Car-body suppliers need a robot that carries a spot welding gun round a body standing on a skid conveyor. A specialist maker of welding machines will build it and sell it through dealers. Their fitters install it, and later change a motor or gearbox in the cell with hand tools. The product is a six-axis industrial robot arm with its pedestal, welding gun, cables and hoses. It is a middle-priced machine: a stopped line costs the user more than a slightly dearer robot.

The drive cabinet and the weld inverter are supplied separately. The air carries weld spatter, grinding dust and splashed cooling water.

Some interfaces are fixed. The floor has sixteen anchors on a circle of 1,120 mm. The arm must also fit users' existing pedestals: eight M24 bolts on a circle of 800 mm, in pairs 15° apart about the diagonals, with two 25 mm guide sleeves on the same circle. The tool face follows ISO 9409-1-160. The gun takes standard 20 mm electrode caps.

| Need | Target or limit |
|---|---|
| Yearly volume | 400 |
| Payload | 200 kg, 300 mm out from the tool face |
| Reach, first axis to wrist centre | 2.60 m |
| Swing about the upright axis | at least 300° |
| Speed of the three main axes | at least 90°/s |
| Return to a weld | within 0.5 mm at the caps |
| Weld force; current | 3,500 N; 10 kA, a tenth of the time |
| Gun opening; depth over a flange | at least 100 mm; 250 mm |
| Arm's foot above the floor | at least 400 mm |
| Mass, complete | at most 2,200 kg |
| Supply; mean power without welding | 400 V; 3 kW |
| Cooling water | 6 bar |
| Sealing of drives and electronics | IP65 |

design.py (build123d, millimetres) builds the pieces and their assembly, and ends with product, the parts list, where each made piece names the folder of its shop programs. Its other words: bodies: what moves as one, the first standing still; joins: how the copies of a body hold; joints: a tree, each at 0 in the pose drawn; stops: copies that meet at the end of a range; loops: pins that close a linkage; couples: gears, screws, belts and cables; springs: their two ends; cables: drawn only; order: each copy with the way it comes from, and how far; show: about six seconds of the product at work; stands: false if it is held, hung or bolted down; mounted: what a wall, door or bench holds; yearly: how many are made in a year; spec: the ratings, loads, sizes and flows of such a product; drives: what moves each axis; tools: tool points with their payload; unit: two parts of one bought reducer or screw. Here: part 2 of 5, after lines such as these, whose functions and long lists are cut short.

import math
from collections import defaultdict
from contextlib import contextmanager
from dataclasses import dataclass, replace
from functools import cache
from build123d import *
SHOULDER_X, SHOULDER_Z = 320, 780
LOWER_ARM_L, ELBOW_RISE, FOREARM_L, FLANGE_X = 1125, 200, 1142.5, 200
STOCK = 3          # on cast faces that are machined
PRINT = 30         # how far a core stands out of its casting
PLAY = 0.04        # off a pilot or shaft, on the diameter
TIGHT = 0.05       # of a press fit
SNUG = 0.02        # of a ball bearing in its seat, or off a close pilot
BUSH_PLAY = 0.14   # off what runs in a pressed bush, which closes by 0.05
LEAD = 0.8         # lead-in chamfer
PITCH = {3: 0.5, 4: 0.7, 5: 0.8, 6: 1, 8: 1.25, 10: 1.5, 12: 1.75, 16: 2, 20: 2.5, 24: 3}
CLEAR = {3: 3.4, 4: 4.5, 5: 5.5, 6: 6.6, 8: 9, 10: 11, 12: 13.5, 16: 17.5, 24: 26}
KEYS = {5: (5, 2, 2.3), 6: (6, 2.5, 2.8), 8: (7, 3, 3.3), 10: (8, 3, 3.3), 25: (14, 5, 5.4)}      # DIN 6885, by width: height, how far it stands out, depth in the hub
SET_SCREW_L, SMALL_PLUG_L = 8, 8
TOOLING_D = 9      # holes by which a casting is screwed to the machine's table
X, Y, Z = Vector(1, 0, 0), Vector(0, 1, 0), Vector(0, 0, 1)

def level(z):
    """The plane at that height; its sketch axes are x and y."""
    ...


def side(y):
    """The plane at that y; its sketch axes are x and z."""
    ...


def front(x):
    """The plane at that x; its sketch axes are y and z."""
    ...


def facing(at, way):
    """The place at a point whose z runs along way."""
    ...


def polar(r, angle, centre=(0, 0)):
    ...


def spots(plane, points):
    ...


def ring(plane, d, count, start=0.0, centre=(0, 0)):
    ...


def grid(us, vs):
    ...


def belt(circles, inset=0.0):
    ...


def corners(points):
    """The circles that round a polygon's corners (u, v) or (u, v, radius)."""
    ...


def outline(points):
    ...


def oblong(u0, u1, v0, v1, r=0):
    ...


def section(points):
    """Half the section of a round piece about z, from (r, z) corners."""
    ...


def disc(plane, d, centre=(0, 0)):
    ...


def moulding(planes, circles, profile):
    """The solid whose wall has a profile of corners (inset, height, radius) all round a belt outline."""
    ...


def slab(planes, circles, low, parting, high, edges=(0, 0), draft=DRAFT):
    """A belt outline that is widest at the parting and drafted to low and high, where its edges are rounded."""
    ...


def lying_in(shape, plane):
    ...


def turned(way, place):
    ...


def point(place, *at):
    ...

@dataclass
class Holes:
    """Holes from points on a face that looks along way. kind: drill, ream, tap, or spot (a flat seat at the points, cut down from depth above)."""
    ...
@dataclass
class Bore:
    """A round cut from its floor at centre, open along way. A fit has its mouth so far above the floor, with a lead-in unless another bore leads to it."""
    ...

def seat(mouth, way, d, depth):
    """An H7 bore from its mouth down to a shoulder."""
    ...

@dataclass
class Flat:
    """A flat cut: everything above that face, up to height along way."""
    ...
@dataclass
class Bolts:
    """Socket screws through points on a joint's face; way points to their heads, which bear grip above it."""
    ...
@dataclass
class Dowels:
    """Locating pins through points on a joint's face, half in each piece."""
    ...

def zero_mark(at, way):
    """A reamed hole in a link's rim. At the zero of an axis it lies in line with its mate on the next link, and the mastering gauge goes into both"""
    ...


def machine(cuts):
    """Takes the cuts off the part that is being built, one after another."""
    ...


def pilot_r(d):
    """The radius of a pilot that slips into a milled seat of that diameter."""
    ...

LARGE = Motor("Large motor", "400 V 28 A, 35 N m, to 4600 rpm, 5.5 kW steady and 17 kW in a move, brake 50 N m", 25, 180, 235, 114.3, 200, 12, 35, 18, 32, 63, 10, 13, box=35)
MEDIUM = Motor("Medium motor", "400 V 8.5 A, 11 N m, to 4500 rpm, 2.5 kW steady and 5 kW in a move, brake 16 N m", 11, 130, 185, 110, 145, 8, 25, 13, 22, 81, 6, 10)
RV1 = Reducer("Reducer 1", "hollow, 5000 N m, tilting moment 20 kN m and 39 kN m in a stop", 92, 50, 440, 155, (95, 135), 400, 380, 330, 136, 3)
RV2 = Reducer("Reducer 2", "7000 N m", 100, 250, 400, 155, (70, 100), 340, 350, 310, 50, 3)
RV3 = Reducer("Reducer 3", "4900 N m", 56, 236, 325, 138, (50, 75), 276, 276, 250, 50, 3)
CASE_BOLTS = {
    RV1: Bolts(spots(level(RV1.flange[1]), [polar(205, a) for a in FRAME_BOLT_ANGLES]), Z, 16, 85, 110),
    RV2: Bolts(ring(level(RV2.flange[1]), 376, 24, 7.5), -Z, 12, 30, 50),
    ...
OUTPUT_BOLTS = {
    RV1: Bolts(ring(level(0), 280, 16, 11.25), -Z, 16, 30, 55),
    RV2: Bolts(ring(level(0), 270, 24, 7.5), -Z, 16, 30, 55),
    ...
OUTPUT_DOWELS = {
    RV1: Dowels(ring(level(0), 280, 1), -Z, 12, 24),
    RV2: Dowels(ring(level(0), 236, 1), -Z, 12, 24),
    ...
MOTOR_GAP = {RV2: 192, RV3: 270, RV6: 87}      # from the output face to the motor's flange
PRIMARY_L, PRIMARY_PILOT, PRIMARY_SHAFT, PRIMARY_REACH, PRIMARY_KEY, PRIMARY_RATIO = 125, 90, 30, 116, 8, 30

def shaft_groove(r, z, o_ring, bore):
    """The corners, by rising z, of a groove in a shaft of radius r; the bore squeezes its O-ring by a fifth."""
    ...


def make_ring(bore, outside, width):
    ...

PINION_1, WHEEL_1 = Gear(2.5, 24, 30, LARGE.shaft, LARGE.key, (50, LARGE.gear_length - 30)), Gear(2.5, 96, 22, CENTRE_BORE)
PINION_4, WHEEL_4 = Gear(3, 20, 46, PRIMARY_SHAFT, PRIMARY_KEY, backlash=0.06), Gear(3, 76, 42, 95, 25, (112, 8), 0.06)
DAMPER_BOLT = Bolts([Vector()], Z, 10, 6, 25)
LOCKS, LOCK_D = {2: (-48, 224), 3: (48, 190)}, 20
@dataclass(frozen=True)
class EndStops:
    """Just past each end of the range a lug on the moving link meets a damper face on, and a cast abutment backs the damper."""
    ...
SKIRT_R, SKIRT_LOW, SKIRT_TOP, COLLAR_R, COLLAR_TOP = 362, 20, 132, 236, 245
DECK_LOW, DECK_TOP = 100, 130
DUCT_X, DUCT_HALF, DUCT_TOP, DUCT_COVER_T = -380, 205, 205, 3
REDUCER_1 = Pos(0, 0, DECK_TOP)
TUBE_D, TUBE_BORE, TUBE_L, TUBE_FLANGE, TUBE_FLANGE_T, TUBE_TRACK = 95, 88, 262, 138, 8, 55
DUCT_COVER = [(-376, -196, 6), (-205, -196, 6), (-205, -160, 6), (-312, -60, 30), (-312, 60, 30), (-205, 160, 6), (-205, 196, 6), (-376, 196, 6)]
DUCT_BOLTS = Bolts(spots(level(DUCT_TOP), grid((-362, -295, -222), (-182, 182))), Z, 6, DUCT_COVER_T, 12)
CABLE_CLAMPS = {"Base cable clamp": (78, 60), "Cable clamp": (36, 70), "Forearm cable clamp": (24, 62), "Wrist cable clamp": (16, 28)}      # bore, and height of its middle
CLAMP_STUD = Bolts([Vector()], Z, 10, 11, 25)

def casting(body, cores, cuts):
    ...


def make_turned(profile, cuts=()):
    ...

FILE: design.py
def make_duct_cover():
    with BuildPart() as part:
        extrude(level(DUCT_TOP) * outline(DUCT_COVER), DUCT_COVER_T, Z)
        machine([DUCT_BOLTS.holes()])
    return part.part


# ---------------------------------------------------------------- Frame
TABLE_LOW, TABLE_FACE, TABLE_TOP, TABLE_R, CHAMBER_TOP = 248, DECK_TOP + RV1.flange[1], 350, 275, 318
CHEEK_IN, CHEEK_OUT, CHEEK_R = -23, 56, 214
SHOULDER = (SHOULDER_X, SHOULDER_Z)
SHOULDER_Y = -120      # the output face of reducer 2
PIVOT_X, BALANCER_Y, PIVOT_Z = -349, -194, 638
PIVOT = (PIVOT_X, PIVOT_Z)
CRADLE_GAP, CRADLE_HALF = 171, 216      # from the balancer's middle to the ears' inner and outer faces
TAIL_TOP = 745
REDUCER_2 = facing((SHOULDER_X, SHOULDER_Y, SHOULDER_Z), Y)
MOTOR_1 = Pos(0, PINION_1.r + WHEEL_1.r, TABLE_TOP)
MOTOR_2 = REDUCER_2 * Pos(0, 0, MOTOR_GAP[RV2])
TUBE_SEAL, TUBE_WIPER = (TUBE_D, 115, 12), (TUBE_D, 105, 7)      # the wiper's lip shuts the gap at the table's face, and grease fills the room between them
CHEEK = [(-212, 335, 34), (280, 366, 36), (520, 395, -150), (488, 618, 40), (*SHOULDER, CHEEK_R), (52, TAIL_TOP + 50, -50), (-290, TAIL_TOP - 60, 60), (-372, 636, 78), (-380, 545, 62)]
CHEEK_POCKETS = [[(-282, 716, 20), (-282, 570, 20), (-390, 545, 14), (-215, 380, 20), (-118, 380, 20), (-118, 503, 20), (122, 503, 20), (122, 716, 20), (42, 716, 20), (42, 660, 16), (-12, 660, 16), (-12, 716, 20)],
                 [(176, 385, 20), (303, 385, 20), (488, 612, 14), (320, 562, 60), (176, 616, 14)]]
TROUGH = {0: [(-400, 520, 20), (-215, 364, 30), (60, 364), (60, 600), (-400, 600)], -215: [(-400, 524, 20), (-205, 364, 30), (60, 364), (60, 600), (-400, 600)],
          -330: [(-400, 520, 20), (-215, 430, 30), (60, 430), (60, 600), (-400, 600)], BALANCER_Y - CRADLE_GAP: [(-400, 520, 20), (-225, 452, 30), (60, 452), (60, 600), (-400, 600)]}
CRADLE_FILLET = 25      # at the root of the outer ear, which takes half the balancer's pull
CRADLE = {0: [(-368, 630, 92), (-385, 545, 72), (-215, 334, 34), (-40, 340, 30), (-130, 470, 30)],
          -215: [(-368, 630, 86), (-385, 547, 68), (-205, 362, 34), (-48, 358, 30), (-134, 466, 29)],
          -330: [(-368, 630, 83), (-385, 549, 66), (-215, 440, 34), (-100, 432, 28), (-150, 486, 28)],
          BALANCER_Y - CRADLE_HALF - STOCK: [(-368, 630, 80), (-385, 551, 64), (-240, 488, 34), (-180, 480, 22), (-205, 515, 26)]}
APRON = {0: [(218, 378, 8), (312, 340, 14), (514, 588, 14), (466, 620, 8)], -105: [(238, 386, 6), (262, 366, 6), (478, 596, 6), (464, 608, 6)]}
FLARE = [(COLLAR_R + 4, 273), (COLLAR_R + 4, 298, 12), (TABLE_R, 332, 20), (TABLE_R + 3, 420)]
FLARE_PAD, FLARE_PAD_H = [(140, 322, 7), (243, 388, 14), (266, 322, 7)], 5
NOSE_BOSS_AT, NOSE_BOSS = Pos(378, 0, 399) * Rot(0, 129, 0), [(0, -20), (26, -20), (21, 4, 3), (0, 5)]
ARCH = oblong(-100, 115, TABLE_TOP + STOCK, 484, 25)
STOP_R, STOP_D, STOP_TOP, STOP_L, STOP_SEAT, STOP_BOSS = 285, 40, 334, 116, 80, 38      # the tempered pin holds the drive's peak torque; in a crash it bends, and is renewed
STOP_SCREW_AT = facing((STOP_R, 0, STOP_TOP + STOP_SEAT / 2), Y)
STOP_SCREW = [Holes([Z * CHEEK_OUT], Z, CLEAR[6], 24, pointed=True), Holes([Z * (CHEEK_OUT - 24)], Z, 6, 16, "tap")]
STOP_PIN_AT = facing((STOP_R, 0, STOP_TOP), -Z)
# The abutments of axis 2 follow the cheek's rim, and are one with it over their whole length and its whole thickness; behind the damper each runs out as a sloping rib.
# They and the lug are sized for an impact of 200 kN, 2.6 times the drive's peak
SHOULDER_STOPS = EndStops(2, SHOULDER, inner=206, outer=248, lug=172, lug_half=11, parting=0, y=-54, width=60)
BUTTRESS = [(-45, 0, 5), (21, 0, 5), (17, -48, 70), (-82, -122, 5), (-96, -98, 5)]      # from the middle of the abutment's face: outward, and toward the lug
BUTTRESS_FLAT, BUTTRESS_SLOPE = 24, 38
TRUNNION_D = 50
TRUNNION_BOLTS = Bolts(ring(level(0), 78, 4, 45), Z, 10, 12, 30)
TRUNNIONS = [facing((PIVOT_X, BALANCER_Y + s * CRADLE_HALF, PIVOT_Z), Y * s) for s in (1, -1)]
BRACKET_T = 10
HOSE_PLATE_BOLTS = Bolts(spots(side(BALANCER_Y - CRADLE_HALF - STOCK), [(-365, 550), (-340, 503), (-285, 496)]), -Y, 10, BRACKET_T, 25)
HOSE_ARM_BOLTS = Bolts(spots(side(CHEEK_OUT), [(0, 675), (30, 675), (15, 705)]), Y, 10, BRACKET_T, 25)
LAMP_AT = Pos(-150, 12, TAIL_TOP - 5)
PLUG = [Holes([Vector()], Z, 24, 12, "spot"), Holes([Vector()], Z, 16, 14, "tap", fine=1.5), Holes([Vector()], Z, 10, 40, through=True)]      # an oil plug's port
FRAME_PLUGS = [Pos(*polar(150, -60), TABLE_TOP), Pos(*polar(160, 141), TABLE_TOP), *[facing(p, Y) for p in ring(side(MOTOR_2.position.Y), 272, 2, 90, SHOULDER)]]
DRAIN_FLATS = Holes([Vector(-330, y, z) for y, z in ((-130, 454), (-210, 446))], Z, 18, 30, "spot")      # cast into the cradle's sloping floor, so that the drill starts square
FRAME_DRAINS = Holes([*spots(level(TABLE_TOP + 12), grid((-243, 243), (80,))), *DRAIN_FLATS.points], Z, TOOLING_D, 90, through=True)
FRAME_CLAMP = Pos(140, -195, TABLE_TOP + 5) * Rot(0, 0, -40)
FRAME_JIG = [FRAME_DRAINS, *[cut.at(STOP_SCREW_AT) for cut in STOP_SCREW], CLAMP_STUD.at(FRAME_CLAMP).taps(), *[DAMPER_BOLT.at(at).taps() for at in SHOULDER_STOPS.dampers],
             Holes([Vector(15, 8, TAIL_TOP)], Z, 20, 32, "tap"),      # for an eyebolt
             Holes(spots(side(CHEEK_OUT), [SHOULDER_STOPS.lock[0]]), Y, LOCK_D + 1, 50), Holes(spots(side(CHEEK_OUT - 50), [SHOULDER_STOPS.lock[0]]), Y, LOCK_D, 30, "tap", True),      # for the lock screw
             zero_mark((0, COLLAR_R, 259), Y), zero_mark((SHOULDER_X + CHEEK_R, -8, SHOULDER_Z), X)]
FRAME_CUTS = [
    Bore((0, 0, TABLE_FACE), -Z, RV1.d + 6, TABLE_FACE - TABLE_LOW), seat((0, 0, TABLE_FACE), -Z, RV1.spigot, 23),
    CASE_BOLTS[RV1].at(REDUCER_1).holes_from_joint(),
    Bore(STOP_PIN_AT.position, -Z, STOP_D + 18, 22), seat(STOP_PIN_AT.position, -Z, STOP_D, STOP_SEAT),
    seat((0, 0, CHAMBER_TOP), -Z, TUBE_SEAL[1], TUBE_SEAL[2]), seat((0, 0, CHAMBER_TOP + TUBE_SEAL[2]), -Z, TUBE_WIPER[1], TABLE_TOP - CHAMBER_TOP - TUBE_SEAL[2]),
    Flat(level(TABLE_TOP) * outline(oblong(-104, 104, CHEEK_OUT + 17, 295, 12)), Z, 12), seat(MOTOR_1.position, Z, LARGE.pilot, TABLE_TOP - CHAMBER_TOP + 1),
    LARGE.bolts.at(MOTOR_1).taps(), CASE_BOLTS[RV1].at(REDUCER_1).seats(120),
    Holes([LAMP_AT.position], Z, 50, 6, "spot"), Holes([LAMP_AT.position], Z, 16, 16, "tap", fine=1.5),
    Bore((SHOULDER_X, CHEEK_IN + STOCK, SHOULDER_Z), -Y, RV2.d + 8, STOCK), seat((SHOULDER_X, CHEEK_IN + STOCK, SHOULDER_Z), -Y, RV2.spigot, 20),
    CASE_BOLTS[RV2].at(REDUCER_2).taps(),
    Bore(MOTOR_2.position, Y, 236, STOCK), seat(MOTOR_2.position, Y, LARGE.pilot, 34), LARGE.bolts.at(MOTOR_2).taps(),
    *[cut for at in TRUNNIONS for cut in (Bore(at.position, turned(Z, at), 104, STOCK), seat(at.position, turned(Z, at), TRUNNION_D + 6, 47), TRUNNION_BOLTS.at(at).taps())],
    HOSE_PLATE_BOLTS.taps(), HOSE_ARM_BOLTS.taps(),
    *[cut.at(at) for at in FRAME_PLUGS for cut in PLUG],
]


def make_buttress(face):
    crest, behind = SHOULDER_STOPS.y - SHOULDER_STOPS.width / 2, turned(-Z, face)
    with BuildPart() as part:
        add(slab(side, corners([((p := point(face, u, 0, v)).X, p.Z, r) for u, v, r in BUTTRESS]), crest, 0, CHEEK_OUT - 4, (2, 3)))
        loft([disc(side(y), 2 * (SHOULDER_STOPS.inner + s), SHOULDER) for y, s in ((crest - 1, 1), (CHEEK_IN + 1, -1))], mode=Mode.SUBTRACT)
        split(bisect_by=Plane(face.position + behind * BUTTRESS_FLAT + Y * crest, z_dir=Y - behind * math.tan(math.radians(BUTTRESS_SLOPE))))
    return part.part


@cache
def frame_body():
    with BuildPart() as pad:
        revolve(section([(COLLAR_R - 10, 273), *[(r + FLARE_PAD_H, *rest) for r, *rest in FLARE], (TABLE_R - 10, 420)]), Axis.Z)
        add(slab(side, corners(FLARE_PAD), -240, -60, -60), mode=Mode.INTERSECT)
    with BuildPart() as table:
        revolve(section([(0, TABLE_LOW), (COLLAR_R, TABLE_LOW), (COLLAR_R, 270), *FLARE, (0, 420)]), Axis.Z)
        with BuildPart(mode=Mode.PRIVATE) as rim:      # the rim rises toward the cheek's nose
            add(table.part)
            split(bisect_by=Plane((150, -230, TABLE_TOP + 3), z_dir=(0.2, 0.2, -1)))
            split(bisect_by=side(-10))
        extrude(front(0) * outline([(-300, TABLE_TOP + 3), (0, TABLE_TOP + 10), (300, TABLE_TOP + 3), (300, 430), (-300, 430)]), 300, both=True, mode=Mode.SUBTRACT)
        add(rim.part)
    with BuildPart() as part:
        add(slab(side, CHEEK, CHEEK_IN, 0, CHEEK_OUT, (5, 24)))
        loft([disc(side(20), 2 * CHEEK_R - 16, SHOULDER), disc(side(MOTOR_2.position.Y + STOCK), 320, SHOULDER)])
        loft([side(10) * outline(oblong(130, 168, 340, 660, 10)), side(105) * outline(oblong(135, 163, 344, 374, 10))])
        for pocket in CHEEK_POCKETS:
            add(slab(side, corners(pocket), 0.5, CHEEK_OUT + 1, CHEEK_OUT + 1, (8, 0), 3), mode=Mode.SUBTRACT)
        loft([disc(side(BALANCER_Y + CRADLE_HALF + STOCK), 108, PIVOT), disc(side(CHEEK_OUT + 1), 118, PIVOT)], mode=Mode.SUBTRACT)
        loft([side(y) * belt(circles) for y, circles in CRADLE.items()], ruled=True)
        loft([side(y) * outline(points) for y, points in APRON.items()])
        add(slab(side, corners(oblong(245, STOP_R + STOP_BOSS, STOP_TOP - STOCK, STOP_TOP + STOP_SEAT + 12, 8)), -STOP_BOSS, 0, STOP_BOSS))
        for face in SHOULDER_STOPS.faces:
            add(make_buttress(face))
        add(table.part)
        add(pad.part)
        with Locations(NOSE_BOSS_AT):
            add(make_turned(NOSE_BOSS))
    return part.part


@cache
def frame_cores():
    with BuildPart() as chamber:
        r = RV1.spigot / 2
        revolve(section([(0, TABLE_LOW - PRINT), (COLLAR_R + 5, TABLE_LOW - PRINT), (COLLAR_R + 5, TABLE_LOW), (RV1.d / 2, TABLE_LOW), (RV1.d / 2, TABLE_FACE - STOCK), (r - STOCK, TABLE_FACE - STOCK),
                         (r - STOCK, CHAMBER_TOP, 4), (50, CHAMBER_TOP), (50, TABLE_TOP + 20), (0, TABLE_TOP + 20)]), Axis.Z)
        for a in (-14, 152):      # recesses that thin the ring under the cheek
            revolve(Rot(0, 0, a) * section(oblong(172, 222, 292, 338, 10)), Axis.Z, 42)
        extrude(disc(level(CHAMBER_TOP - 20), LARGE.pilot - 2 * STOCK, (0, MOTOR_1.position.Y)), 80, Z)
        extrude(side(CHEEK_OUT + 2) * outline(ARCH), 125, -Y)
        extrude(level(TABLE_TOP - 2) * outline(oblong(-106, 106, CHEEK_OUT + 1, CHEEK_OUT + 19, 3)), 20, Z)
    with BuildPart() as bowl:      # the room in which the balancer swings, and the inside of the rim
        with Locations(*[Pos(PIVOT_X, BALANCER_Y, PIVOT_Z) * Rot(0, 90 - swing, 0) for swing in (-6, 31)]):
            Cylinder(CRADLE_GAP - 3, 800)
        extrude(side(CHEEK_IN) * outline([(-500, 470), (-349, 560), (50, 520), (50, 800), (-500, 800)]), 2 * CRADLE_GAP, -Y)
    with BuildPart() as trough:
        loft([side(y) * outline(points) for y, points in TROUGH.items()], ruled=True)
        fillet(lying_in(trough, side(BALANCER_Y - CRADLE_GAP)), CRADLE_FILLET)
        split(bisect_by=side(CHEEK_IN))
    with BuildPart() as rim:
        extrude(disc(level(TABLE_TOP + 4), 2 * TABLE_R - 30), 75, Z)
        extrude(level(TABLE_TOP) * outline(oblong(60, 300, -300, CHEEK_IN - 0.5)), 100, Z, mode=Mode.INTERSECT)
    with BuildPart() as well:
        r, face = RV2.spigot / 2, RV2.flange[1]
        revolve(REDUCER_2 * section([(0, face - PRINT), (r - STOCK, face - PRINT), (r - STOCK, face + 15), (r + 2, face + 19), (r + 2, RV2.length + 5, 4), (LARGE.pilot / 2 - STOCK, RV2.length + 5),
                                     (LARGE.pilot / 2 - STOCK, MOTOR_GAP[RV2] + PRINT), (0, MOTOR_GAP[RV2] + PRINT)]), Axis(REDUCER_2.position, Y))
    return [chamber.part, bowl.part, trough.part, rim.part, well.part, *DRAIN_FLATS.cutters()]


def make_frame():
    return casting(frame_body(), frame_cores(), FRAME_CUTS + FRAME_JIG)


STOP_PIN_R, STOP_GROOVE_R = (STOP_D - PLAY) / 2, STOP_D / 2 - 2      # a set screw stands in the groove
STOP_PIN = [(0, -STOP_SEAT), (STOP_PIN_R - LEAD, -STOP_SEAT), (STOP_PIN_R, LEAD - STOP_SEAT), *[(r, z - STOP_SEAT / 2) for r, z in ((STOP_PIN_R, -3.5), (STOP_GROOVE_R, -3.5), (STOP_GROOVE_R, 3.5), (STOP_PIN_R, 3.5))],
            (STOP_PIN_R, STOP_L - 2), (STOP_PIN_R - 2, STOP_L), (0, STOP_L)]


def make_stop_pin():
    return make_turned(STOP_PIN)


def make_breather():
    return make_turned([(0, -12), (8, -12), (8, 0), (11, 0), (11, 7), (16, 7), (16, 24, 5), (0, 24)])


def make_lamp():
    return make_turned([(0, -12), (8, -12), (8, 0), (24, 0), (24, 30), (27, 32), (27, 62), (25, 64), (27, 66), (27, 100, 10), (0, 100)])


# ---------------------------------------------------------------- Lower arm: z runs from axis 2 to axis 3
ARM_IN, ARM_PARTING, ARM_CREASE, ARM_OUT, ARM_WALL = SHOULDER_Y + 5, -195, -225, -305, 13
ELBOW_Y = -175      # the output face of reducer 3
HUB_R, ELBOW_R, HUB_OPENING, ELBOW_OPENING = 192, 156, 326, 240
ELBOW = (0, LOWER_ARM_L)
ARM_OUTLINE = [(0, 0, HUB_R), (-368, 262, 600), (2166, 1052, -2000), (*ELBOW, ELBOW_R), (-480, 365, -400)]
ARM_FACE = [(0, 0, HUB_R - 6), (-400, 150, 600), (2122, 940, -2000), (-10, LOWER_ARM_L, ELBOW_R - 18), (-465, 375, -400)]
ARM_CRANK = [(ARM_IN, -250), (ARM_IN, 380, 600), (ELBOW_Y + 5, 680, 600), (ELBOW_Y + 5, 1350), (0, 1350), (0, -250)]
ARM_SLOPES = [[(ARM_OUT - 16, 200), (ARM_OUT + 10, 8, 300), (-186, -215), (-400, -215), (-400, 200)], [(ARM_OUT - 10, 1020), (ARM_OUT + 6, 1140, 200), (-255, 1300), (-400, 1300), (-400, 1020)]]
REDUCER_2_ON_ARM, REDUCER_3_ON_ARM = facing((0, SHOULDER_Y, 0), Y), facing((0, ELBOW_Y, LOWER_ARM_L), Y)
CRANK_R, CRANK_ANGLE = 200, 180 + math.degrees(math.atan2(SHOULDER_Z - PIVOT_Z, SHOULDER_X - PIVOT_X))      # the balancer is shortest with the arm upright
CRANK = polar(CRANK_R, CRANK_ANGLE)
EAR_PIN_D, FORK_HALF, FORK_OUT = 40, 31, -262
EAR_BARREL_D, EAR_STACK = 50, 56      # the pin's barrel slides in the outer prong, and clamps spacers and bearing against a boss on the inner one
EAR_BOSS_Y = BALANCER_Y + EAR_STACK / 2
EAR_ROOM = [(*CRANK, 61), (-262, 90, 40), (-290, -60, 30), (-150, -200, 44)]
EAR_WINDOW, EAR_ROOM_FILLET = [(*polar(HUB_OPENING / 2, a), 15) for a in (174, 222)], 5      # where the ear's room opens into the hub, the rim ends blunt and the corners are round
PRONG_TIE = [(-400, -252), (-100, -252, 60), (20, -180), (400, -180), (400, -400), (-400, -400)]      # the slope spares the hub's rim where it ties the outer prong down
ROD_ROOM_D, ROD_ROOM_L, ROD_SWING = 60, 190, (-61, 104)      # a hollow at each end of the fork clears the balancer's rod until the dampers are solid
ELBOW_STOPS = EndStops(3, ELBOW, inner=165, outer=217, lug=35, lug_half=8, parting=ARM_PARTING, y=-147, width=44)
LOCK_EAR, LOCK_EAR_LOW, LOCK_EAR_HIGH = [(*ELBOW_STOPS.lock[0], 24), (*ELBOW, 130)], -217, ELBOW_Y + 3      # the upper arm's lug passes over it
CLAMP_RISE, CLAMP_SPAN, CLAMP_W, CONDUIT_D = 55, 100, 36, 70
CLAMP_BOLTS = Bolts(spots(level(0), grid((0,), (-CLAMP_SPAN / 2, CLAMP_SPAN / 2))), Z, 8, 70, 80)
ARM_CLAMPS = [Plane((x, ARM_OUT - 5, z), x_dir=Z, z_dir=-Y).location for x, z in ((42, 405), (18, 972))]
ARM_BOSSES = [(88, 635), (112, 245), (112, 215)]
ARM_BOSS_BOLTS = Bolts(spots(side(ARM_OUT + ARM_WALL), ARM_BOSSES), -Y, 10, 12, 25)      # they hold the harness's clamps inside
INNER_CLAMPS = [Plane(p, x_dir=Z, z_dir=Y).location for p in ARM_BOSS_BOLTS.points]
GUARD_AT = facing((148, ELBOW_Y + 5, 790), Y)
GUARD_BOLTS = Bolts(spots(level(0), grid((0,), (-22, 22))), Z, 6, 10, 20)
ARM_TOOLING = [Holes(ring(side(SHOULDER_Y - 3), 120, 4, 45), Y, TOOLING_D, 16, through=True), Holes(ring(side(ELBOW_Y - 3), 60, 4, 45, ELBOW), Y, TOOLING_D, 14, through=True)]
ARM_EYE_AT = Pos(ARM_OUTLINE[1][0], -210, ARM_OUTLINE[1][1]) * Rot(0, 80, 0) * Pos(0, 0, ARM_OUTLINE[1][2] + 2)      # a thread for an eyebolt
LOWER_ARM_JIG = [Holes(spots(side(CHEEK_IN - 4), [SHOULDER_STOPS.lock[1]]), Y, LOCK_D + 1, 30, pointed=True),
                 Holes(spots(side(LOCK_EAR_LOW), [ELBOW_STOPS.lock[0]]), -Y, LOCK_D, LOCK_EAR_HIGH - LOCK_EAR_LOW + 1, "tap", True),
                 *ARM_TOOLING, *[DAMPER_BOLT.at(at).taps() for at in ELBOW_STOPS.dampers], Holes([Vector()], Z, 12, ARM_WALL + 4, "tap", True).at(ARM_EYE_AT),
                 zero_mark((HUB_R + 1, -150, 0), X), zero_mark((-ELBOW_R, ARM_PARTING, LOWER_ARM_L), -X)]
LOWER_ARM_CUTS = [
    *[cut for rv, at in ((RV2, REDUCER_2_ON_ARM), (RV3, REDUCER_3_ON_ARM)) for cut in (
        seat(point(at, 0, 0, 5), Y, rv.output, 5), OUTPUT_BOLTS[rv].at(at).seats(STOCK),
        OUTPUT_BOLTS[rv].at(at).holes_from_joint(), OUTPUT_DOWELS[rv].at(at).holes(-1))],
    Bore((CRANK[0], SHOULDER_Y, CRANK[1]), Y, 60, 6), seat((CRANK[0], FORK_OUT, CRANK[1]), -Y, EAR_BARREL_D, EAR_BOSS_Y - FORK_OUT),
    replace(seat((CRANK[0], EAR_BOSS_Y, CRANK[1]), -Y, EAR_PIN_D, SHOULDER_Y - EAR_BOSS_Y - 26), lead=False),
    Bore((CRANK[0], FORK_OUT, CRANK[1]), -Y, EAR_BARREL_D + 18, 40), Holes(spots(side(SHOULDER_Y), [CRANK]), Y, 21, 26, through=True),
    GUARD_BOLTS.at(GUARD_AT).taps(ARM_WALL + 1),
    *[cut for at in ARM_CLAMPS for cut in (Flat(at * outline(oblong(-32, 32, -76, 76, 12)), -Y, STOCK), CLAMP_BOLTS.at(at).taps(ARM_WALL + 5))],
    ARM_BOSS_BOLTS.seats(10), ARM_BOSS_BOLTS.holes(),
]


@cache
def lower_arm_body():
    with BuildPart() as part:
        loft([side(ARM_IN + 5) * belt(ARM_OUTLINE, 4), side(ARM_PARTING) * belt(ARM_OUTLINE), side(ARM_CREASE) * belt(ARM_OUTLINE, 2), side(ARM_OUT) * belt(ARM_FACE)], ruled=True)
        fillet(lying_in(part, side(ARM_OUT)), 16)
        extrude(front(0) * outline(ARM_CRANK), 400, both=True, mode=Mode.SUBTRACT)
        inner = [f for f in part.faces() if f.normal_at().Y > 0.9]
        fillet([e for f in inner for e in f.edges() if sum(e in g.edges() for g in inner) == 1], 12)
        with BuildPart(mode=Mode.SUBTRACT):
            for slope in ARM_SLOPES:
                extrude(front(0) * outline(slope), 400, both=True)
            extrude(outline(PRONG_TIE), 2 * LOWER_ARM_L, both=True, mode=Mode.INTERSECT)
        add(slab(side, [(*CRANK, 46), (*polar(130, CRANK_ANGLE), 75)], FORK_OUT - STOCK, ARM_PARTING, ARM_IN - 1, (6, 4)))
        add(slab(side, [(*polar(r, SHOULDER_STOPS.lug + a), size) for r, a, size in ((236, -9, 16), (236, 9, 16), (150, 0, 56))], ARM_PARTING, ARM_PARTING, ARM_IN - 2))
        add(slab(side, SHOULDER_STOPS.lug_outline, ARM_IN - 4, ARM_IN - 4, CHEEK_IN - 4, (0, 2)))
        for abutment in ELBOW_STOPS.abutments:
            add(slab(side, abutment, ARM_PARTING, ARM_PARTING, ELBOW_STOPS.y + ELBOW_STOPS.width / 2 - 2, (0, 1)))
        add(slab(side, LOCK_EAR, LOCK_EAR_LOW, ARM_PARTING, LOCK_EAR_HIGH, (3, 3)))
        for at in ARM_CLAMPS:
            loft([at * (level(-12) * outline(oblong(-26, 26, -68, 68, 16))), at * (level(STOCK) * outline(oblong(-20, 20, -62, 62, 10)))])
        loft([disc(side(ARM_OUT + 10), 46, ARM_BOSSES[0]), disc(side(ARM_OUT - 8), 30, ARM_BOSSES[0])])
        loft([side(y) * belt([(*p, r) for p in ARM_BOSSES[1:]]) for y, r in ((ARM_OUT + 10, 23), (ARM_OUT - 8, 15))])
    return part.part


@cache
def lower_arm_cores():
    with BuildPart() as room:
        loft([side(ARM_IN) * belt(ARM_OUTLINE, ARM_WALL + 4), side(ARM_CREASE + 3) * belt(ARM_OUTLINE, ARM_WALL + 2), side(ARM_OUT + ARM_WALL) * belt(ARM_FACE, ARM_WALL)], ruled=True)
        fillet(lying_in(room, side(ARM_OUT + ARM_WALL)), 8)
        extrude(Pos(0, -ARM_WALL, 0) * (front(0) * outline(ARM_CRANK)), 400, both=True, mode=Mode.SUBTRACT)
        extrude(front(0) * outline([(-100, 200), (-160, 150), (-160, 100), (-320, 100), (-320, 1050), (-210, 1050), (-210, 1000), (-100, 900)]), 400, both=True, mode=Mode.INTERSECT)
        for abutment in ELBOW_STOPS.abutments:
            extrude(side(ELBOW_Y) * belt(abutment, -6), 20, -Y, mode=Mode.SUBTRACT)
        for rv, at, d, web in ((RV2, REDUCER_2_ON_ARM, HUB_OPENING, 19), (RV3, REDUCER_3_ON_ARM, ELBOW_OPENING, 17)):
            pad, bolt, out = -OUTPUT_BOLTS[rv].grip - STOCK, OUTPUT_BOLTS[rv].points[0].length, ARM_OUT - PRINT - at.position.Y
            revolve(at * section([(0, -web), (bolt - 38, -web), (bolt - 28, pad), (d / 2, pad, 4), (d / 2, out), (0, out)]), Axis(at.position, Y))
    with BuildPart() as fork:
        for circles in (EAR_ROOM, EAR_WINDOW):
            add(moulding(side, circles, [(0, BALANCER_Y + s * FORK_HALF, EAR_ROOM_FILLET) for s in (-1, 1)]))
        for angle in ROD_SWING:
            extrude(Pos(CRANK[0], BALANCER_Y, CRANK[1]) * Rot(0, -angle, 0) * disc(front(0), ROD_ROOM_D), ROD_ROOM_L)
        extrude(disc(side(EAR_BOSS_Y - STOCK), EAR_BARREL_D - 1, CRANK), FORK_HALF, Y, mode=Mode.SUBTRACT)
    with BuildPart() as reliefs:
        for rv, at in ((RV2, REDUCER_2_ON_ARM), (RV3, REDUCER_3_ON_ARM)):
            extrude(at * disc(level(-3), 2 * OUTPUT_BOLTS[rv].points[0].length - 60), PRINT, Y)
    return [room.part, fork.part, *reliefs.solids()]


def make_lower_arm():
    return casting(lower_arm_body(), lower_arm_cores(), LOWER_ARM_CUTS + LOWER_ARM_JIG)


def make_cable_guard():
    with BuildPart() as part:
        add(slab(level, corners(oblong(-20, 56, -45, 45, 18)), 0, 0, 24, (0, 8)))
        machine([GUARD_BOLTS.seats(14), GUARD_BOLTS.holes()])
    return part.part


# ---------------------------------------------------------------- Balancer: z runs from its pivot toward the ear
CAN_R, CAN_BORE_R, CAN_FLANGE_R, CAN_REAR, CAN_WALL, CAN_FRONT = 152, 141, 165, -175, 355, 405
BOSS_HALF, TRUNNION_BUSH = 167, (TRUNNION_D, 56, 20)
GUIDE_D, GUIDE_FLANGE, GUIDE_FLANGE_T, GUIDE_L, ROD_D, ROD_BUSH = 130, 176, 15, 190, 50, (50, 56, 40)
# The greased springs are shut in: a wiper runs on the rod, the tooling holes are plugged, and guide and rear plate lie on flange sealant
GUIDE_MOUTH, ROD_WIPER = -19, (ROD_D, 60, 7)
ROD_WIPER_Z = GUIDE_MOUTH - ROD_WIPER[2] - 3      # its lip is flush with the mouth, where the ear can't reach it
REAR_PLATE_T = 15
REAR_BOLTS = Bolts(ring(level(CAN_REAR), 306, 8, 22.5), -Z, 10, REAR_PLATE_T, 30)
GUIDE_BOLTS = Bolts(ring(level(0), 154, 6), Z, 8, 7, 25)
GUIDE_CUTS = [GUIDE_BOLTS.seats(8), GUIDE_BOLTS.holes()]
PISTON_Z, EAR_L, EAR_R, EAR_HALF = -620, 90, 56, 20      # from the ear's centre
EAR_BEARING, EAR_SEAL = (EAR_PIN_D, 80, 23), (50, 68, 7)
EAR_COVER_T, EAR_COVER_D = 4, 108
EAR_BOLTS = Bolts(ring(level(0), 96, 4, 45), Z, 5, EAR_COVER_T, 16)
# The middle one is wound left-hand and the others right-hand, so that their coils can't mesh.
SPRINGS = {"Outer spring": dict(wire=26, outer=274, active_coils=6.75, free_length=630), "Middle spring": dict(wire=21, outer=214, active_coils=8.75, free_length=640),
           "Inner spring": dict(wire=16, outer=164, active_coils=12, free_length=680)}
SPRING_SEATS = dict(zip(SPRINGS, (-18, -14, -10)))      # steps on the piston
LIFTING_EYE = (CAN_R + 14, 95)
CAN_TOOLING = Holes(ring(level(382), 250, 6, 30), Z, 6.6, 382 - CAN_WALL, through=True)
CAN_PLUG_SINK = 4
CAN_PLUGS = Holes(CAN_TOOLING.points, Z, 10, CAN_PLUG_SINK + SMALL_PLUG_L + 2, "tap", fine=1)
CAN_CUTS = [
    Bore((0, 0, CAN_REAR), -Z, 2 * CAN_FLANGE_R + 6, STOCK), REAR_BOLTS.taps(),
    Bore((0, 0, CAN_FRONT), Z, GUIDE_FLANGE + 24, STOCK), seat((0, 0, CAN_FRONT), Z, GUIDE_D, CAN_FRONT - CAN_WALL + 1), GUIDE_BOLTS.at(Pos(0, 0, CAN_FRONT)).taps(),
    Holes(ring(level(372), 242, 6), Z, 24, 20, "spot"),      # recesses round the nose
    *[cut for s in (1, -1) for cut in (Bore((0, s * BOSS_HALF, 0), Y * s, 170, STOCK), seat((0, s * BOSS_HALF, 0), Y * s, *TRUNNION_BUSH[1:]))],
    Holes([Vector(-LIFTING_EYE[0], 8, LIFTING_EYE[1])], Y, 16, 16, through=True),
]


@cache
def balancer_body():
    with BuildPart() as part:
        revolve(section([(0, CAN_REAR - STOCK), (CAN_FLANGE_R, CAN_REAR - STOCK), (CAN_FLANGE_R, CAN_REAR + 45, 8), (CAN_R, CAN_REAR + 56, 8), (CAN_R, 318), (CAN_R + 3, 323), (CAN_R + 3, 338), (CAN_R, 343),
                         (CAN_R, 374, 22), (112, 381, 6), (106, 393, 6), (92, 396), (90, CAN_FRONT + STOCK), (0, CAN_FRONT + STOCK)]), Axis.Z)
        for s in (1, -1):
            loft([side(s * 105) * outline(oblong(-95, 95, -85, 95, 30)), side(s * (BOSS_HALF + STOCK)) * outline(oblong(-55, 55, -55, 55, 24))])
        add(slab(side, [(-LIFTING_EYE[0], LIFTING_EYE[1], 20), (20 - CAN_R, LIFTING_EYE[1], 28)], -8, 0, 8, draft=3))
    return part.part


@cache
def balancer_cores():
    rear, nose, r = CAN_REAR - STOCK, CAN_FRONT + STOCK, GUIDE_D / 2 - STOCK
    return [make_turned([(0, rear - PRINT), (CAN_FLANGE_R + 5, rear - PRINT), (CAN_FLANGE_R + 5, rear), (CAN_BORE_R, rear), (CAN_BORE_R, CAN_WALL, 4), (r, CAN_WALL), (r, nose), (95, nose), (95, nose + PRINT), (0, nose + PRINT)])]


def make_balancer_housing():
    return casting(balancer_body(), balancer_cores(), CAN_CUTS + [CAN_TOOLING, CAN_PLUGS])

def make_rear_plate():
    with BuildPart() as part:
        extrude(disc(level(CAN_REAR), 2 * CAN_FLANGE_R), REAR_PLATE_T, -Z)
        machine([REAR_BOLTS.holes(), REAR_PORT])
    return part.part


REAR_PORT = Holes([Vector(0, 0, CAN_REAR - REAR_PLATE_T)], -Z, 16, REAR_PLATE_T, "tap", True, 1.5)      # plugged; the unloading tool pushes the rod through it
GUIDE = [(ROD_BUSH[1] / 2 + LEAD, -GUIDE_L), (36, -GUIDE_L), (38, 4 - GUIDE_L), (38, -78), (GUIDE_D / 2 - 2, -50), (pilot_r(GUIDE_D), -46), (pilot_r(GUIDE_D), 0), (GUIDE_FLANGE / 2, 0),
         (GUIDE_FLANGE / 2, GUIDE_FLANGE_T - 2), (GUIDE_FLANGE / 2 - 2, GUIDE_FLANGE_T), (62, GUIDE_FLANGE_T), (40, GUIDE_MOUTH),
         (ROD_WIPER[1] / 2 + LEAD, GUIDE_MOUTH), (ROD_WIPER[1] / 2, GUIDE_MOUTH - LEAD), (ROD_WIPER[1] / 2, ROD_WIPER_Z), (ROD_BUSH[1] / 2 + LEAD, ROD_WIPER_Z), (ROD_BUSH[1] / 2, ROD_WIPER_Z - LEAD),
         (ROD_BUSH[1] / 2, ROD_WIPER_Z - ROD_BUSH[2]), (26, ROD_WIPER_Z - ROD_BUSH[2]), (26, ROD_BUSH[2] - GUIDE_L), (ROD_BUSH[1] / 2, ROD_BUSH[2] - GUIDE_L), (ROD_BUSH[1] / 2, LEAD - GUIDE_L)]
PISTON_HUB = 30
PISTON_STEPS = [(coil["outer"] / 2 - coil["wire"] - 1.5, SPRING_SEATS[name] + rise) for name, coil in SPRINGS.items() for rise in (0, 4)]
PISTON = [(12.5, 0), (28, 0), (44, -32), (136, -32), (138, -30), (138, SPRING_SEATS["Outer spring"]), *PISTON_STEPS, (36, PISTON_HUB), (12.5, PISTON_HUB)]
ROD_STUD, ROD_NUT_STUD = 30, 60
ROD_L = -PISTON_Z - PISTON_HUB - EAR_L


@dataclass
class Hexagon:
    """Spanner flats on a pin's end, from low up to high."""
    across: int
    low: float
    high: float

    @property
    def r(self):
        return self.across / math.sqrt(3)

    @property
    def face(self):
        return level(self.high) * outline([polar(self.r, 60 * k) for k in range(6)])

    def cutters(self):
        return [Solid.extrude(Face(disc(level(self.high), 4 * self.r).outer_wire(), [self.face.outer_wire()]), Z * (self.low - self.high))]


def stud(d, shoulder, length):
    """The outside of a threaded end from its shoulder, with its relief; length is negative toward -z."""
    s, p = math.copysign(1, length), PITCH[d]
    return [(d / 2 - 0.75 * p, shoulder), (d / 2 - 0.75 * p, shoulder + 2 * s * p), (d / 2, shoulder + 2 * s * p), (d / 2, shoulder + length - 2 * s), (d / 2 - 2, shoulder + length), (0, shoulder + length)]


def headed_pin(head, head_t, d, length, thread, thread_l, play=PLAY):
    """A pin with its head above z = 0 and a threaded end below its shank."""
    r = (d - play) / 2
    return [(0, head_t), (head / 2 - 1, head_t), (head / 2, head_t - 1), (head / 2, 0), (r, 0), (r, LEAD - length), (r - LEAD, -length), *stud(thread, -length, -thread_l)]


ROD = [*stud(24, 0, -ROD_NUT_STUD)[::-1], (ROD_D / 2 - 1, 0), ((ROD_D - BUSH_PLAY) / 2, 2), ((ROD_D - BUSH_PLAY) / 2, ROD_L - 2), (ROD_D / 2 - 1, ROD_L), *stud(24, ROD_L, ROD_STUD)]
EAR_PIN_Y = EAR_BOSS_Y - EAR_STACK      # the barrel's shoulder
EAR_BARREL_L = EAR_PIN_Y - FORK_OUT + 2
# A spanner holds rod and pin against their locknuts; the rod's flats lie by the piston, and never reach the bushes
ROD_FLATS = [Flat(front(s * 41 / 2) * outline(oblong(-ROD_D / 2 - 5, ROD_D / 2 + 5, 12, 42, 11)), X * s, 5) for s in (1, -1)]
EAR_PIN_HEXAGON = Hexagon(32, EAR_BARREL_L, EAR_BARREL_L + 12)
EAR_PIN = headed_pin(EAR_BARREL_D - PLAY, EAR_PIN_HEXAGON.high, EAR_PIN_D, SHOULDER_Y - EAR_PIN_Y - 27, 20, 53, SNUG)
EAR_PIN_PULLER = Holes([Z * EAR_PIN_HEXAGON.high], Z, 12, 20, "tap")
TRUNNION_END_PLAY = 0.6      # of the balancer between its two pins' shoulders
TRUNNION_SHOULDER = BOSS_HALF - CRADLE_HALF + TRUNNION_END_PLAY / 2
TRUNNION_PIN = [(0, 12), (49, 12), (50, 11), (50, 0), (28 - PLAY / 2, 0), (28 - PLAY / 2, TRUNNION_SHOULDER + 1), (27, TRUNNION_SHOULDER), ((TRUNNION_D - BUSH_PLAY) / 2, TRUNNION_SHOULDER),
                ((TRUNNION_D - BUSH_PLAY) / 2, -67), (TRUNNION_D / 2 - 1, -68), (0, -68)]
EAR_SPACER = oblong(EAR_PIN_D / 2 + 0.1, EAR_SEAL[0] / 2, 0, (EAR_STACK - EAR_BEARING[2]) / 2)
EAR_COVER = [(EAR_SEAL[1] / 2, EAR_COVER_T), (EAR_COVER_D / 2, EAR_COVER_T), (EAR_COVER_D / 2, 0), (EAR_BEARING[1] / 2 - PLAY, 0), (EAR_BEARING[1] / 2 - PLAY, EAR_BEARING[2] / 2 - EAR_HALF), (EAR_SEAL[1] / 2, EAR_BEARING[2] / 2 - EAR_HALF)]
EAR_OUTLINE = [(0, 0, EAR_R), (-74, 55, -30), (-EAR_L, 25, 0), (-EAR_L, -25, 0), (-74, -55, -30)]
EAR_CUTS = [seat((0, 0, EAR_HALF), Z, EAR_BEARING[1], EAR_HALF + EAR_BEARING[2] / 2), Bore((0, 0, -EAR_HALF), Z, EAR_SEAL[1], EAR_HALF - EAR_BEARING[2] / 2), EAR_BOLTS.at(Pos(0, 0, EAR_HALF)).taps()]
EAR_THREAD = Holes([Vector(-EAR_L, 0, 0)], -X, 24, ROD_STUD + 5, "tap")
EAR_LOCK = Holes([Vector(18 - EAR_L, 0, EAR_HALF)], Z, 6, 11, "tap")      # a set screw bears on the rod's thread


def make_rod_guide():
    return make_turned(GUIDE, GUIDE_CUTS)


def make_piston():
    return make_turned(PISTON)


def make_piston_rod():
    return make_turned(ROD, ROD_FLATS)


def make_ear_pin():
    return make_turned(EAR_PIN, [EAR_PIN_HEXAGON, EAR_PIN_PULLER])


def make_ear_spacer():
    return make_turned(EAR_SPACER)


def make_ear_cover():
    return make_turned(EAR_COVER, [EAR_BOLTS.holes()])


def make_trunnion_pin():
    return make_turned(TRUNNION_PIN, [TRUNNION_BOLTS.holes()])


def make_link_ear():
    with BuildPart() as part:
        extrude(belt(EAR_OUTLINE), EAR_HALF, both=True)
        machine([*EAR_CUTS, EAR_THREAD, EAR_LOCK])
    return part.part


def spring_length(name):
    return CAN_WALL - (BALANCER_L + PISTON_Z) - SPRING_SEATS[name]


def make_spring(name):
    coil = SPRINGS[name]
    return make_ring(coil["outer"] - 2 * coil["wire"], coil["outer"], spring_length(name))


# ---------------------------------------------------------------- Arm housing: origin on axis 3
BARREL_R, NOSE_X, CASE_X, CASE_R, LOBE_R, GEAR_ROOM_X = 106, 232, -290, 142, 84, -200
WAIST_R = BARREL_R - 6
PINION_Y = PINION_4.r + WHEEL_4.r
GEAR_CASE = [(0, ELBOW_RISE, CASE_R), (PINION_Y, ELBOW_RISE, LOBE_R)]
GEAR_ROOM = [(0, ELBOW_RISE, CASE_R - 18), (PINION_Y, ELBOW_RISE, PRIMARY_PILOT / 2 + 3)]
REDUCER_3 = facing((0, ELBOW_Y, 0), Y)
MOTOR_3 = REDUCER_3 * Pos(0, 0, MOTOR_GAP[RV3])
HOUSING_FACE = ELBOW_Y + RV3.flange[1]
FRONT_BEARING, REAR_BEARING, FRONT_SEAL, REAR_SEAL = (130, 180, 32), (100, 140, 25), (150, 180, 15), (85, 110, 12)
FRONT_BEARING_X = NOSE_X - 55
GEAR_COVER_T, FIBRE_T, FIBRE_GAP = 24, 0.5, 0.44      # the cover locates the pinion, so its gasket is thin and hard
GEAR_COVER_BOLTS = Bolts(spots(front(CASE_X), [polar(CASE_R - 9, a, (0, ELBOW_RISE)) for a in range(75, 300, 35)] + [polar(LOBE_R - 10, a, (PINION_Y, ELBOW_RISE)) for a in (-90, 0, 90)]), -X, 8, 15, 30)
GEAR_COVER_DOWELS = Dowels(spots(front(CASE_X), grid((95,), (ELBOW_RISE - 100, ELBOW_RISE + 100))), -X, 8, 20)
# The primary gearbox sits off centre in a ring, which a hook spanner turns until the mesh is closed; the gearbox's screws then clamp the ring
ECCENTRIC_AT = facing((CASE_X - GEAR_COVER_T, PINION_Y, ELBOW_RISE), -X)
ECCENTRIC_D, ECCENTRIC_FLANGE, ECCENTRIC_T, ECCENTRIC_RING, ECCENTRIC_RING_Z, THROW, ECCENTRIC_TURN = 100, 134, 8, (96, 2.5), -16, 0.3, 117
PRIMARY_SHIFT = polar(THROW, ECCENTRIC_TURN)
PRIMARY = ECCENTRIC_AT * Pos(*PRIMARY_SHIFT, ECCENTRIC_T)
PRIMARY_BOLTS = replace(MEDIUM.bolts, grip=MEDIUM.flange + ECCENTRIC_T, length=35).at(ECCENTRIC_AT)
GUIDE_4_AT = facing((CASE_X - GEAR_COVER_T, 0, ELBOW_RISE), -X)
GUIDE_4_BOLTS = Bolts(ring(level(0), 126, 4, 45), Z, 5, 8, 16)
HOUSING_RIB = [(76, 210, 26), (176, 122, 11)]
PAD_TOP, PAD_XS = ELBOW_RISE + 110, (-50, 150)
DRESS_BOLTS = Bolts(spots(level(PAD_TOP), grid(PAD_XS, (-48, 48))), Z, 10, BRACKET_T + 12, 35)
HOUSING_PLUGS = [facing(p, Y) for p in spots(side(42), [(-124, 0), (124, 0)])]
COVER_PLUGS = [facing((CASE_X - GEAR_COVER_T, -20, ELBOW_RISE + v), -X) for v in (-98, 98)]
# The harness enters this clamp from the front, in a loop that unrolls as the upper arm swings over backward
HOUSING_CLAMP = Pos(10, 0, ELBOW_RISE) * Rot(38, 0, 0) * Pos(0, 0, WAIST_R + 1) * Rot(0, 0, 150)
HOUSING_JIG = [Holes(spots(side(ELBOW_Y + 9), [ELBOW_STOPS.lock[1]]), -Y, LOCK_D + 1, 62, pointed=True),      # for the lock screw
               CLAMP_STUD.at(HOUSING_CLAMP).taps(), zero_mark((-169, -60, 0), -X), zero_mark((NOSE_X - 16, BARREL_R, ELBOW_RISE), Y)]
HOUSING_CUTS = [
    Bore((0, HOUSING_FACE, 0), -Y, RV3.d + 5, STOCK + 1), seat((0, HOUSING_FACE, 0), -Y, RV3.spigot, 20), CASE_BOLTS[RV3].at(REDUCER_3).taps(),
    Flat(side(MOTOR_3.position.Y) * outline(oblong(-110, 110, -110, 110, 12)), Y, STOCK), seat(MOTOR_3.position, Y, LARGE.pilot, 22), LARGE.bolts.at(MOTOR_3).taps(),
    *[cut.at(at) for at in HOUSING_PLUGS for cut in PLUG],
    Bore((NOSE_X, 0, ELBOW_RISE), X, 2 * BARREL_R + 6, STOCK), seat((NOSE_X, 0, ELBOW_RISE), X, FRONT_BEARING[1] - TIGHT, NOSE_X - FRONT_BEARING_X),
    Flat(front(CASE_X) * belt(GEAR_CASE, -4), -X, STOCK), seat((GEAR_ROOM_X, 0, ELBOW_RISE), -X, REAR_BEARING[1] - TIGHT, REAR_BEARING[2]), GEAR_COVER_BOLTS.taps(), GEAR_COVER_DOWELS.holes(),
    *[Flat(level(PAD_TOP) * outline(oblong(x - 32, x + 32, -80, 80, 12)), Z, 2 * STOCK) for x in PAD_XS], DRESS_BOLTS.taps(),
    Holes(spots(level(PAD_TOP), grid(PAD_XS, (0,))), Z, 16, 20, "tap"),      # for eyebolts
]


def barrel(points):
    """Half the section of a round shape about axis 4, from (x, r) corners."""
    return level(ELBOW_RISE) * outline(points)


AXIS_4 = Axis((0, 0, ELBOW_RISE), X)


@cache
def arm_housing_body():
    with BuildPart() as lobe:
        add(slab(front, [(30, ELBOW_RISE, CASE_R - 13), GEAR_CASE[1]], CASE_X - STOCK, CASE_X - STOCK, -150, draft=0))
        split(bisect_by=Plane((-160, 0, 0), z_dir=(-1, -0.1, 0)))
        fillet(lobe.faces().sort_by(Axis.X)[-1].edges(), 14)
        split(bisect_by=side(45), keep=Keep.BOTTOM)
    with BuildPart() as part:
        revolve(barrel([(NOSE_X + STOCK, 0), (NOSE_X + STOCK, BARREL_R), (200, BARREL_R, 6), (190, WAIST_R, 6), (-90, WAIST_R, 80), (-180, CASE_R, 40), (CASE_X - STOCK, CASE_R), (CASE_X - STOCK, 0)]), AXIS_4)
        add(lobe.part)
        add(slab(side, [(0, 0, 171), (*polar(200, ELBOW_STOPS.lug), 39), (110, 150, 40), (-105, 150, 40)], HOUSING_FACE - STOCK, 0, 45, (2, 24)))
        add(slab(side, corners(oblong(-95, 95, -95, 95, 26)), 30, 30, MOTOR_3.position.Y + STOCK))
        add(slab(side, ELBOW_STOPS.lug_outline, ELBOW_Y + 9, HOUSING_FACE + 2, HOUSING_FACE + 2, (2, 0)))
        add(slab(side, HOUSING_RIB, HOUSING_FACE - 10, -70, -70, (4, 0), 6))
        for x in PAD_XS:
            add(slab(side, corners(oblong(x - 22, x + 22, ELBOW_RISE + 50, PAD_TOP + STOCK + 2, 5)), -64, 0, 64))
    return part.part


@cache
def arm_housing_cores():
    nose, rear = NOSE_X + STOCK, CASE_X - STOCK
    with BuildPart() as tunnel:
        big, small = FRONT_BEARING[1] / 2 - STOCK, REAR_BEARING[1] / 2 - STOCK
        revolve(barrel([(nose + PRINT, 0), (nose + PRINT, BARREL_R + 5), (nose, BARREL_R + 5), (nose, big), (FRONT_BEARING_X + STOCK, big), (FRONT_BEARING_X + STOCK, 80), (130, 80, 20), (80, 58, 20), (-95, 58, 20),
                        (-166, 108, 8), (-166, 63), (GEAR_ROOM_X + 22, 63), (GEAR_ROOM_X + 22, small), (GEAR_ROOM_X - 5, small), (GEAR_ROOM_X - 5, 0)]), AXIS_4)
        add(slab(front, GEAR_ROOM, rear, rear, GEAR_ROOM_X, (0, 4), 0))
        extrude(front(rear) * belt(GEAR_CASE, -5), PRINT, -X)
    with BuildPart() as well:
        r, face, pilot = RV3.spigot / 2, RV3.flange[1], LARGE.pilot / 2 - STOCK
        revolve(REDUCER_3 * section([(0, face - PRINT), (r - STOCK, face - PRINT), (r - STOCK, face + 15), (r + 2, face + 19), (r + 2, 200, 8), (70, 200, 8), (70, MOTOR_GAP[RV3] - 20, 6), (pilot, MOTOR_GAP[RV3] - 20),
                                     (pilot, MOTOR_GAP[RV3] + PRINT), (0, MOTOR_GAP[RV3] + PRINT)]), Axis.Y)
        add(slab(side, [(100, 52, 38), (150, 82, 18)], -66, -66, 22, (8, 8), 0))
        extrude(disc(front(0), 138, (0, ELBOW_RISE)), 200, both=True, mode=Mode.SUBTRACT)
    return [tunnel.part, well.part]


def make_arm_housing():
    return casting(arm_housing_body(), arm_housing_cores(), HOUSING_CUTS + HOUSING_JIG)


GEAR_COVER_CUTS = [seat(GUIDE_4_AT.position, -X, REAR_SEAL[1], REAR_SEAL[2] + 4), Bore((CASE_X, 0, ELBOW_RISE), -X, 96, 8), seat(ECCENTRIC_AT.position, -X, ECCENTRIC_D, GEAR_COVER_T),
                   GEAR_COVER_BOLTS.seats(9), PRIMARY_BOLTS.taps(), GUIDE_4_BOLTS.at(GUIDE_4_AT).taps()]
GEAR_COVER_JIG = [GEAR_COVER_BOLTS.holes(), Holes([at.position for at in COVER_PLUGS], -X, 16, GEAR_COVER_T, "tap", True, 1.5),
                  Holes([p - X * GEAR_COVER_T for p in GEAR_COVER_DOWELS.points], -X, GEAR_COVER_DOWELS.d, GEAR_COVER_T, "ream", True)]


def make_housing_cover():
    with BuildPart() as part:
        extrude(front(CASE_X) * belt(GEAR_CASE), GEAR_COVER_T, -X)
        machine(GEAR_COVER_CUTS + GEAR_COVER_JIG)
    return part.part


def make_housing_gasket():
    with BuildPart() as part:
        face = front(CASE_X + (FIBRE_T - FIBRE_GAP) / 2)
        extrude(face * belt(GEAR_CASE), FIBRE_T, -X)
        extrude(face * belt(GEAR_ROOM), FIBRE_T, -X, mode=Mode.SUBTRACT)
        machine([replace(GEAR_COVER_BOLTS, points=GEAR_COVER_BOLTS.points + GEAR_COVER_DOWELS.points).at(Pos(FIBRE_T)).holes()])
    return part.part


ECCENTRIC_R, ECCENTRIC_L = (ECCENTRIC_D - SNUG) / 2, GEAR_COVER_T - 1
ECCENTRIC = [(PRIMARY_PILOT / 2 - 1, -ECCENTRIC_L), (ECCENTRIC_R - LEAD, -ECCENTRIC_L), (ECCENTRIC_R, LEAD - ECCENTRIC_L), *shaft_groove(ECCENTRIC_R, ECCENTRIC_RING_Z, ECCENTRIC_RING, ECCENTRIC_D),
             (ECCENTRIC_R, 0), (ECCENTRIC_FLANGE / 2, 0), (ECCENTRIC_FLANGE / 2, ECCENTRIC_T), (PRIMARY_PILOT / 2 - 1, ECCENTRIC_T)]
ECCENTRIC_SEAT = seat((THROW, 0, ECCENTRIC_T), Z, PRIMARY_PILOT, ECCENTRIC_T + ECCENTRIC_L + 0.5)
SPANNER_HOLES = [Holes([p], (p - Z * p.Z).normalized(), 4, 5, pointed=True) for p in ring(level(ECCENTRIC_T / 2), ECCENTRIC_FLANGE, 12)]


def make_eccentric_ring():
    return make_turned(ECCENTRIC, [ECCENTRIC_SEAT, *SPANNER_HOLES])


CABLE_GUIDE = [(25, -60), (29, -60), (29, 0), (70, 0), (70, 8), (46, 8), (40, 22), (32, 22), (25, 12)]


def make_cable_guide():
    return make_turned(CABLE_GUIDE, [GUIDE_4_BOLTS.holes()])


# ---------------------------------------------------------------- Forearm: z runs along axis 4, from above axis 3
TUBE_R, NECK_R, WRIST_R, WRIST_FACE, WRIST_FLANGE_T, WRIST_PILOT = 90, 79, 116, 670, 22, 130
WRIST_CIRCLE, WRIST_CHAMFER = 210, 2      # the screws stand 15 outside the tube, so that a straight socket of 30 reaches them from behind
SHAFT_END, SHAFT_BORE, NUT_Z, NUT = CASE_X - GEAR_COVER_T + 2, 64, GEAR_ROOM_X - WHEEL_4.length, (90, 120, 18)
WRIST_BOLTS = Bolts(ring(level(WRIST_FACE), WRIST_CIRCLE, 12), -Z, 12, WRIST_FLANGE_T, 45)
WRIST_DOWEL = Dowels(ring(level(WRIST_FACE), WRIST_CIRCLE, 1, 15), Z, 8, 20)
HATCH_Z, HATCH_X, HATCH_T = 410, -81, 5
HATCH, HATCH_WINDOW = [(0, HATCH_Z - 48, 39), (0, HATCH_Z + 48, 39)], [(0, HATCH_Z - 36, 26), (0, HATCH_Z + 36, 26)]
HATCH_BOLTS = Bolts(spots(front(HATCH_X), grid((-16, 16), (HATCH_Z - 72, HATCH_Z + 72))), -X, 5, HATCH_T, 16)
WHEEL_SEAT_R = (WHEEL_4.bore + TIGHT) / 2
# The nut clamps wheel, rear cone and setting ring against a shoulder; the ring is ground to the measured stack, for 0.05 of preload
SETTING_RING, SETTING_RING_Z = (REAR_BEARING[0] + 0.2, 110, 12), GEAR_ROOM_X + REAR_BEARING[2]
SHAFT_SHOULDER, SHAFT_R = SETTING_RING_Z + SETTING_RING[2], 54
FOREARM_SHAFT = [(REAR_SEAL[0] / 2 - 1.5, SHAFT_END), (REAR_SEAL[0] / 2, SHAFT_END + 3), (REAR_SEAL[0] / 2, NUT_Z - 22), (NUT[0] / 2, NUT_Z - 19), (NUT[0] / 2, NUT_Z - 2), (43.5, NUT_Z - 2), (43.5, NUT_Z + 2),
                 (WHEEL_SEAT_R, NUT_Z + 2), (WHEEL_SEAT_R, GEAR_ROOM_X + 1), (REAR_BEARING[0] / 2, GEAR_ROOM_X + 3), (REAR_BEARING[0] / 2, SHAFT_SHOULDER), (SHAFT_R, SHAFT_SHOULDER), (SHAFT_R, 100),
                 (64, 160), ((FRONT_BEARING[0] + TIGHT) / 2, 172), ((FRONT_BEARING[0] + TIGHT) / 2, FRONT_BEARING_X + FRONT_BEARING[2]), (72, FRONT_BEARING_X + FRONT_BEARING[2]), (FRONT_SEAL[0] / 2, NOSE_X - 18),
                 (FRONT_SEAL[0] / 2, NOSE_X + 3), (BARREL_R - 2, NOSE_X + 3)]
FOREARM_TUBE = [(BARREL_R - 2, 256, 10), (98, 266, 30), (TUBE_R, 330, 200), (TUBE_R, 505, 60), (NECK_R, 545, 60), (NECK_R, WRIST_FACE - WRIST_FLANGE_T - 14)]
FOREARM_FLANGE = [(NECK_R + 5, WRIST_FACE - WRIST_FLANGE_T - 8), (NECK_R + 5, WRIST_FACE - WRIST_FLANGE_T), (WRIST_R - WRIST_CHAMFER, WRIST_FACE - WRIST_FLANGE_T), (WRIST_R, WRIST_FACE - WRIST_FLANGE_T + WRIST_CHAMFER),
                  (WRIST_R, WRIST_FACE), (pilot_r(WRIST_PILOT), WRIST_FACE), (pilot_r(WRIST_PILOT), WRIST_FACE + 5), (WRIST_PILOT / 2 - 1, WRIST_FACE + 6)]
FOREARM_SECTION = [(0, SHAFT_END), *FOREARM_SHAFT, *FOREARM_TUBE, *FOREARM_FLANGE, (0, FOREARM_FLANGE[-1][1])]
FOREARM_KEY = (WHEEL_4.key, 45, KEYS[WHEEL_4.key][0])      # width, length, height
FOREARM_KEY_AT = Plane((WHEEL_4.bore / 2 + KEYS[WHEEL_4.key][1] - FOREARM_KEY[2], 0, NUT_Z + 26), x_dir=Z, z_dir=X).location
# Opposite the hatch a clamp holds the harness on the axis, so that axis 4 twists it over the 1 m behind, in a protective hose, and not at the motors
FOREARM_CLAMP = Plane((CABLE_CLAMPS["Forearm cable clamp"][1], 0, HATCH_Z), x_dir=Z, z_dir=-X).location
FOREARM_JIG = [WRIST_BOLTS.holes_from_joint(), CLAMP_STUD.at(FOREARM_CLAMP).taps(), replace(WRIST_DOWEL.holes(), pointed=True), zero_mark((BARREL_R - 2, 0, NOSE_X + 12), X)]
FOREARM_CUTS = [Flat(front(HATCH_X) * outline(oblong(-70, 70, HATCH_Z - 90, HATCH_Z + 90, 11)), -X, 14), HATCH_BOLTS.taps(17),
                Flat(FOREARM_KEY_AT * belt([(s * (FOREARM_KEY[1] - FOREARM_KEY[0]) / 2, 0, FOREARM_KEY[0] / 2) for s in (-1, 1)]), X, FOREARM_KEY[2])]


@cache
def forearm_cores():
    r = SHAFT_BORE / 2
    with BuildPart() as bore:
        revolve(section([(0, SHAFT_END - 2 * PRINT), (r, SHAFT_END - 2 * PRINT), (r, 90, 40), (50, 170, 40), (56, 245, 20), (TUBE_R - 11, 285, 20), (TUBE_R - 12, 500, 40), (NECK_R - 12, 540, 40), (NECK_R - 12, 620, 20),
                         (54, 645, 20), (54, WRIST_FACE + 2 * PRINT), (0, WRIST_FACE + 2 * PRINT)]), Axis.Z)
        extrude(front(HATCH_X + 17) * outline(oblong(-80, 80, HATCH_Z - 100, HATCH_Z + 100)), 40, -X, mode=Mode.SUBTRACT)
        extrude(front(-50) * belt(HATCH_WINDOW), 70, -X)
        loft([FOREARM_CLAMP * disc(level(z), d) for z, d in ((0, 24), (-20, 32))], mode=Mode.SUBTRACT)
    return [bore.part]


def make_forearm():
    return casting(make_turned(FOREARM_SECTION), forearm_cores(), FOREARM_CUTS + FOREARM_JIG)


def make_setting_ring():
    return make_ring(*SETTING_RING)


def make_forearm_hatch():
    with BuildPart() as part:
        extrude(front(HATCH_X) * belt(HATCH), HATCH_T, -X)
        machine([HATCH_BOLTS.holes()])
    return part.part
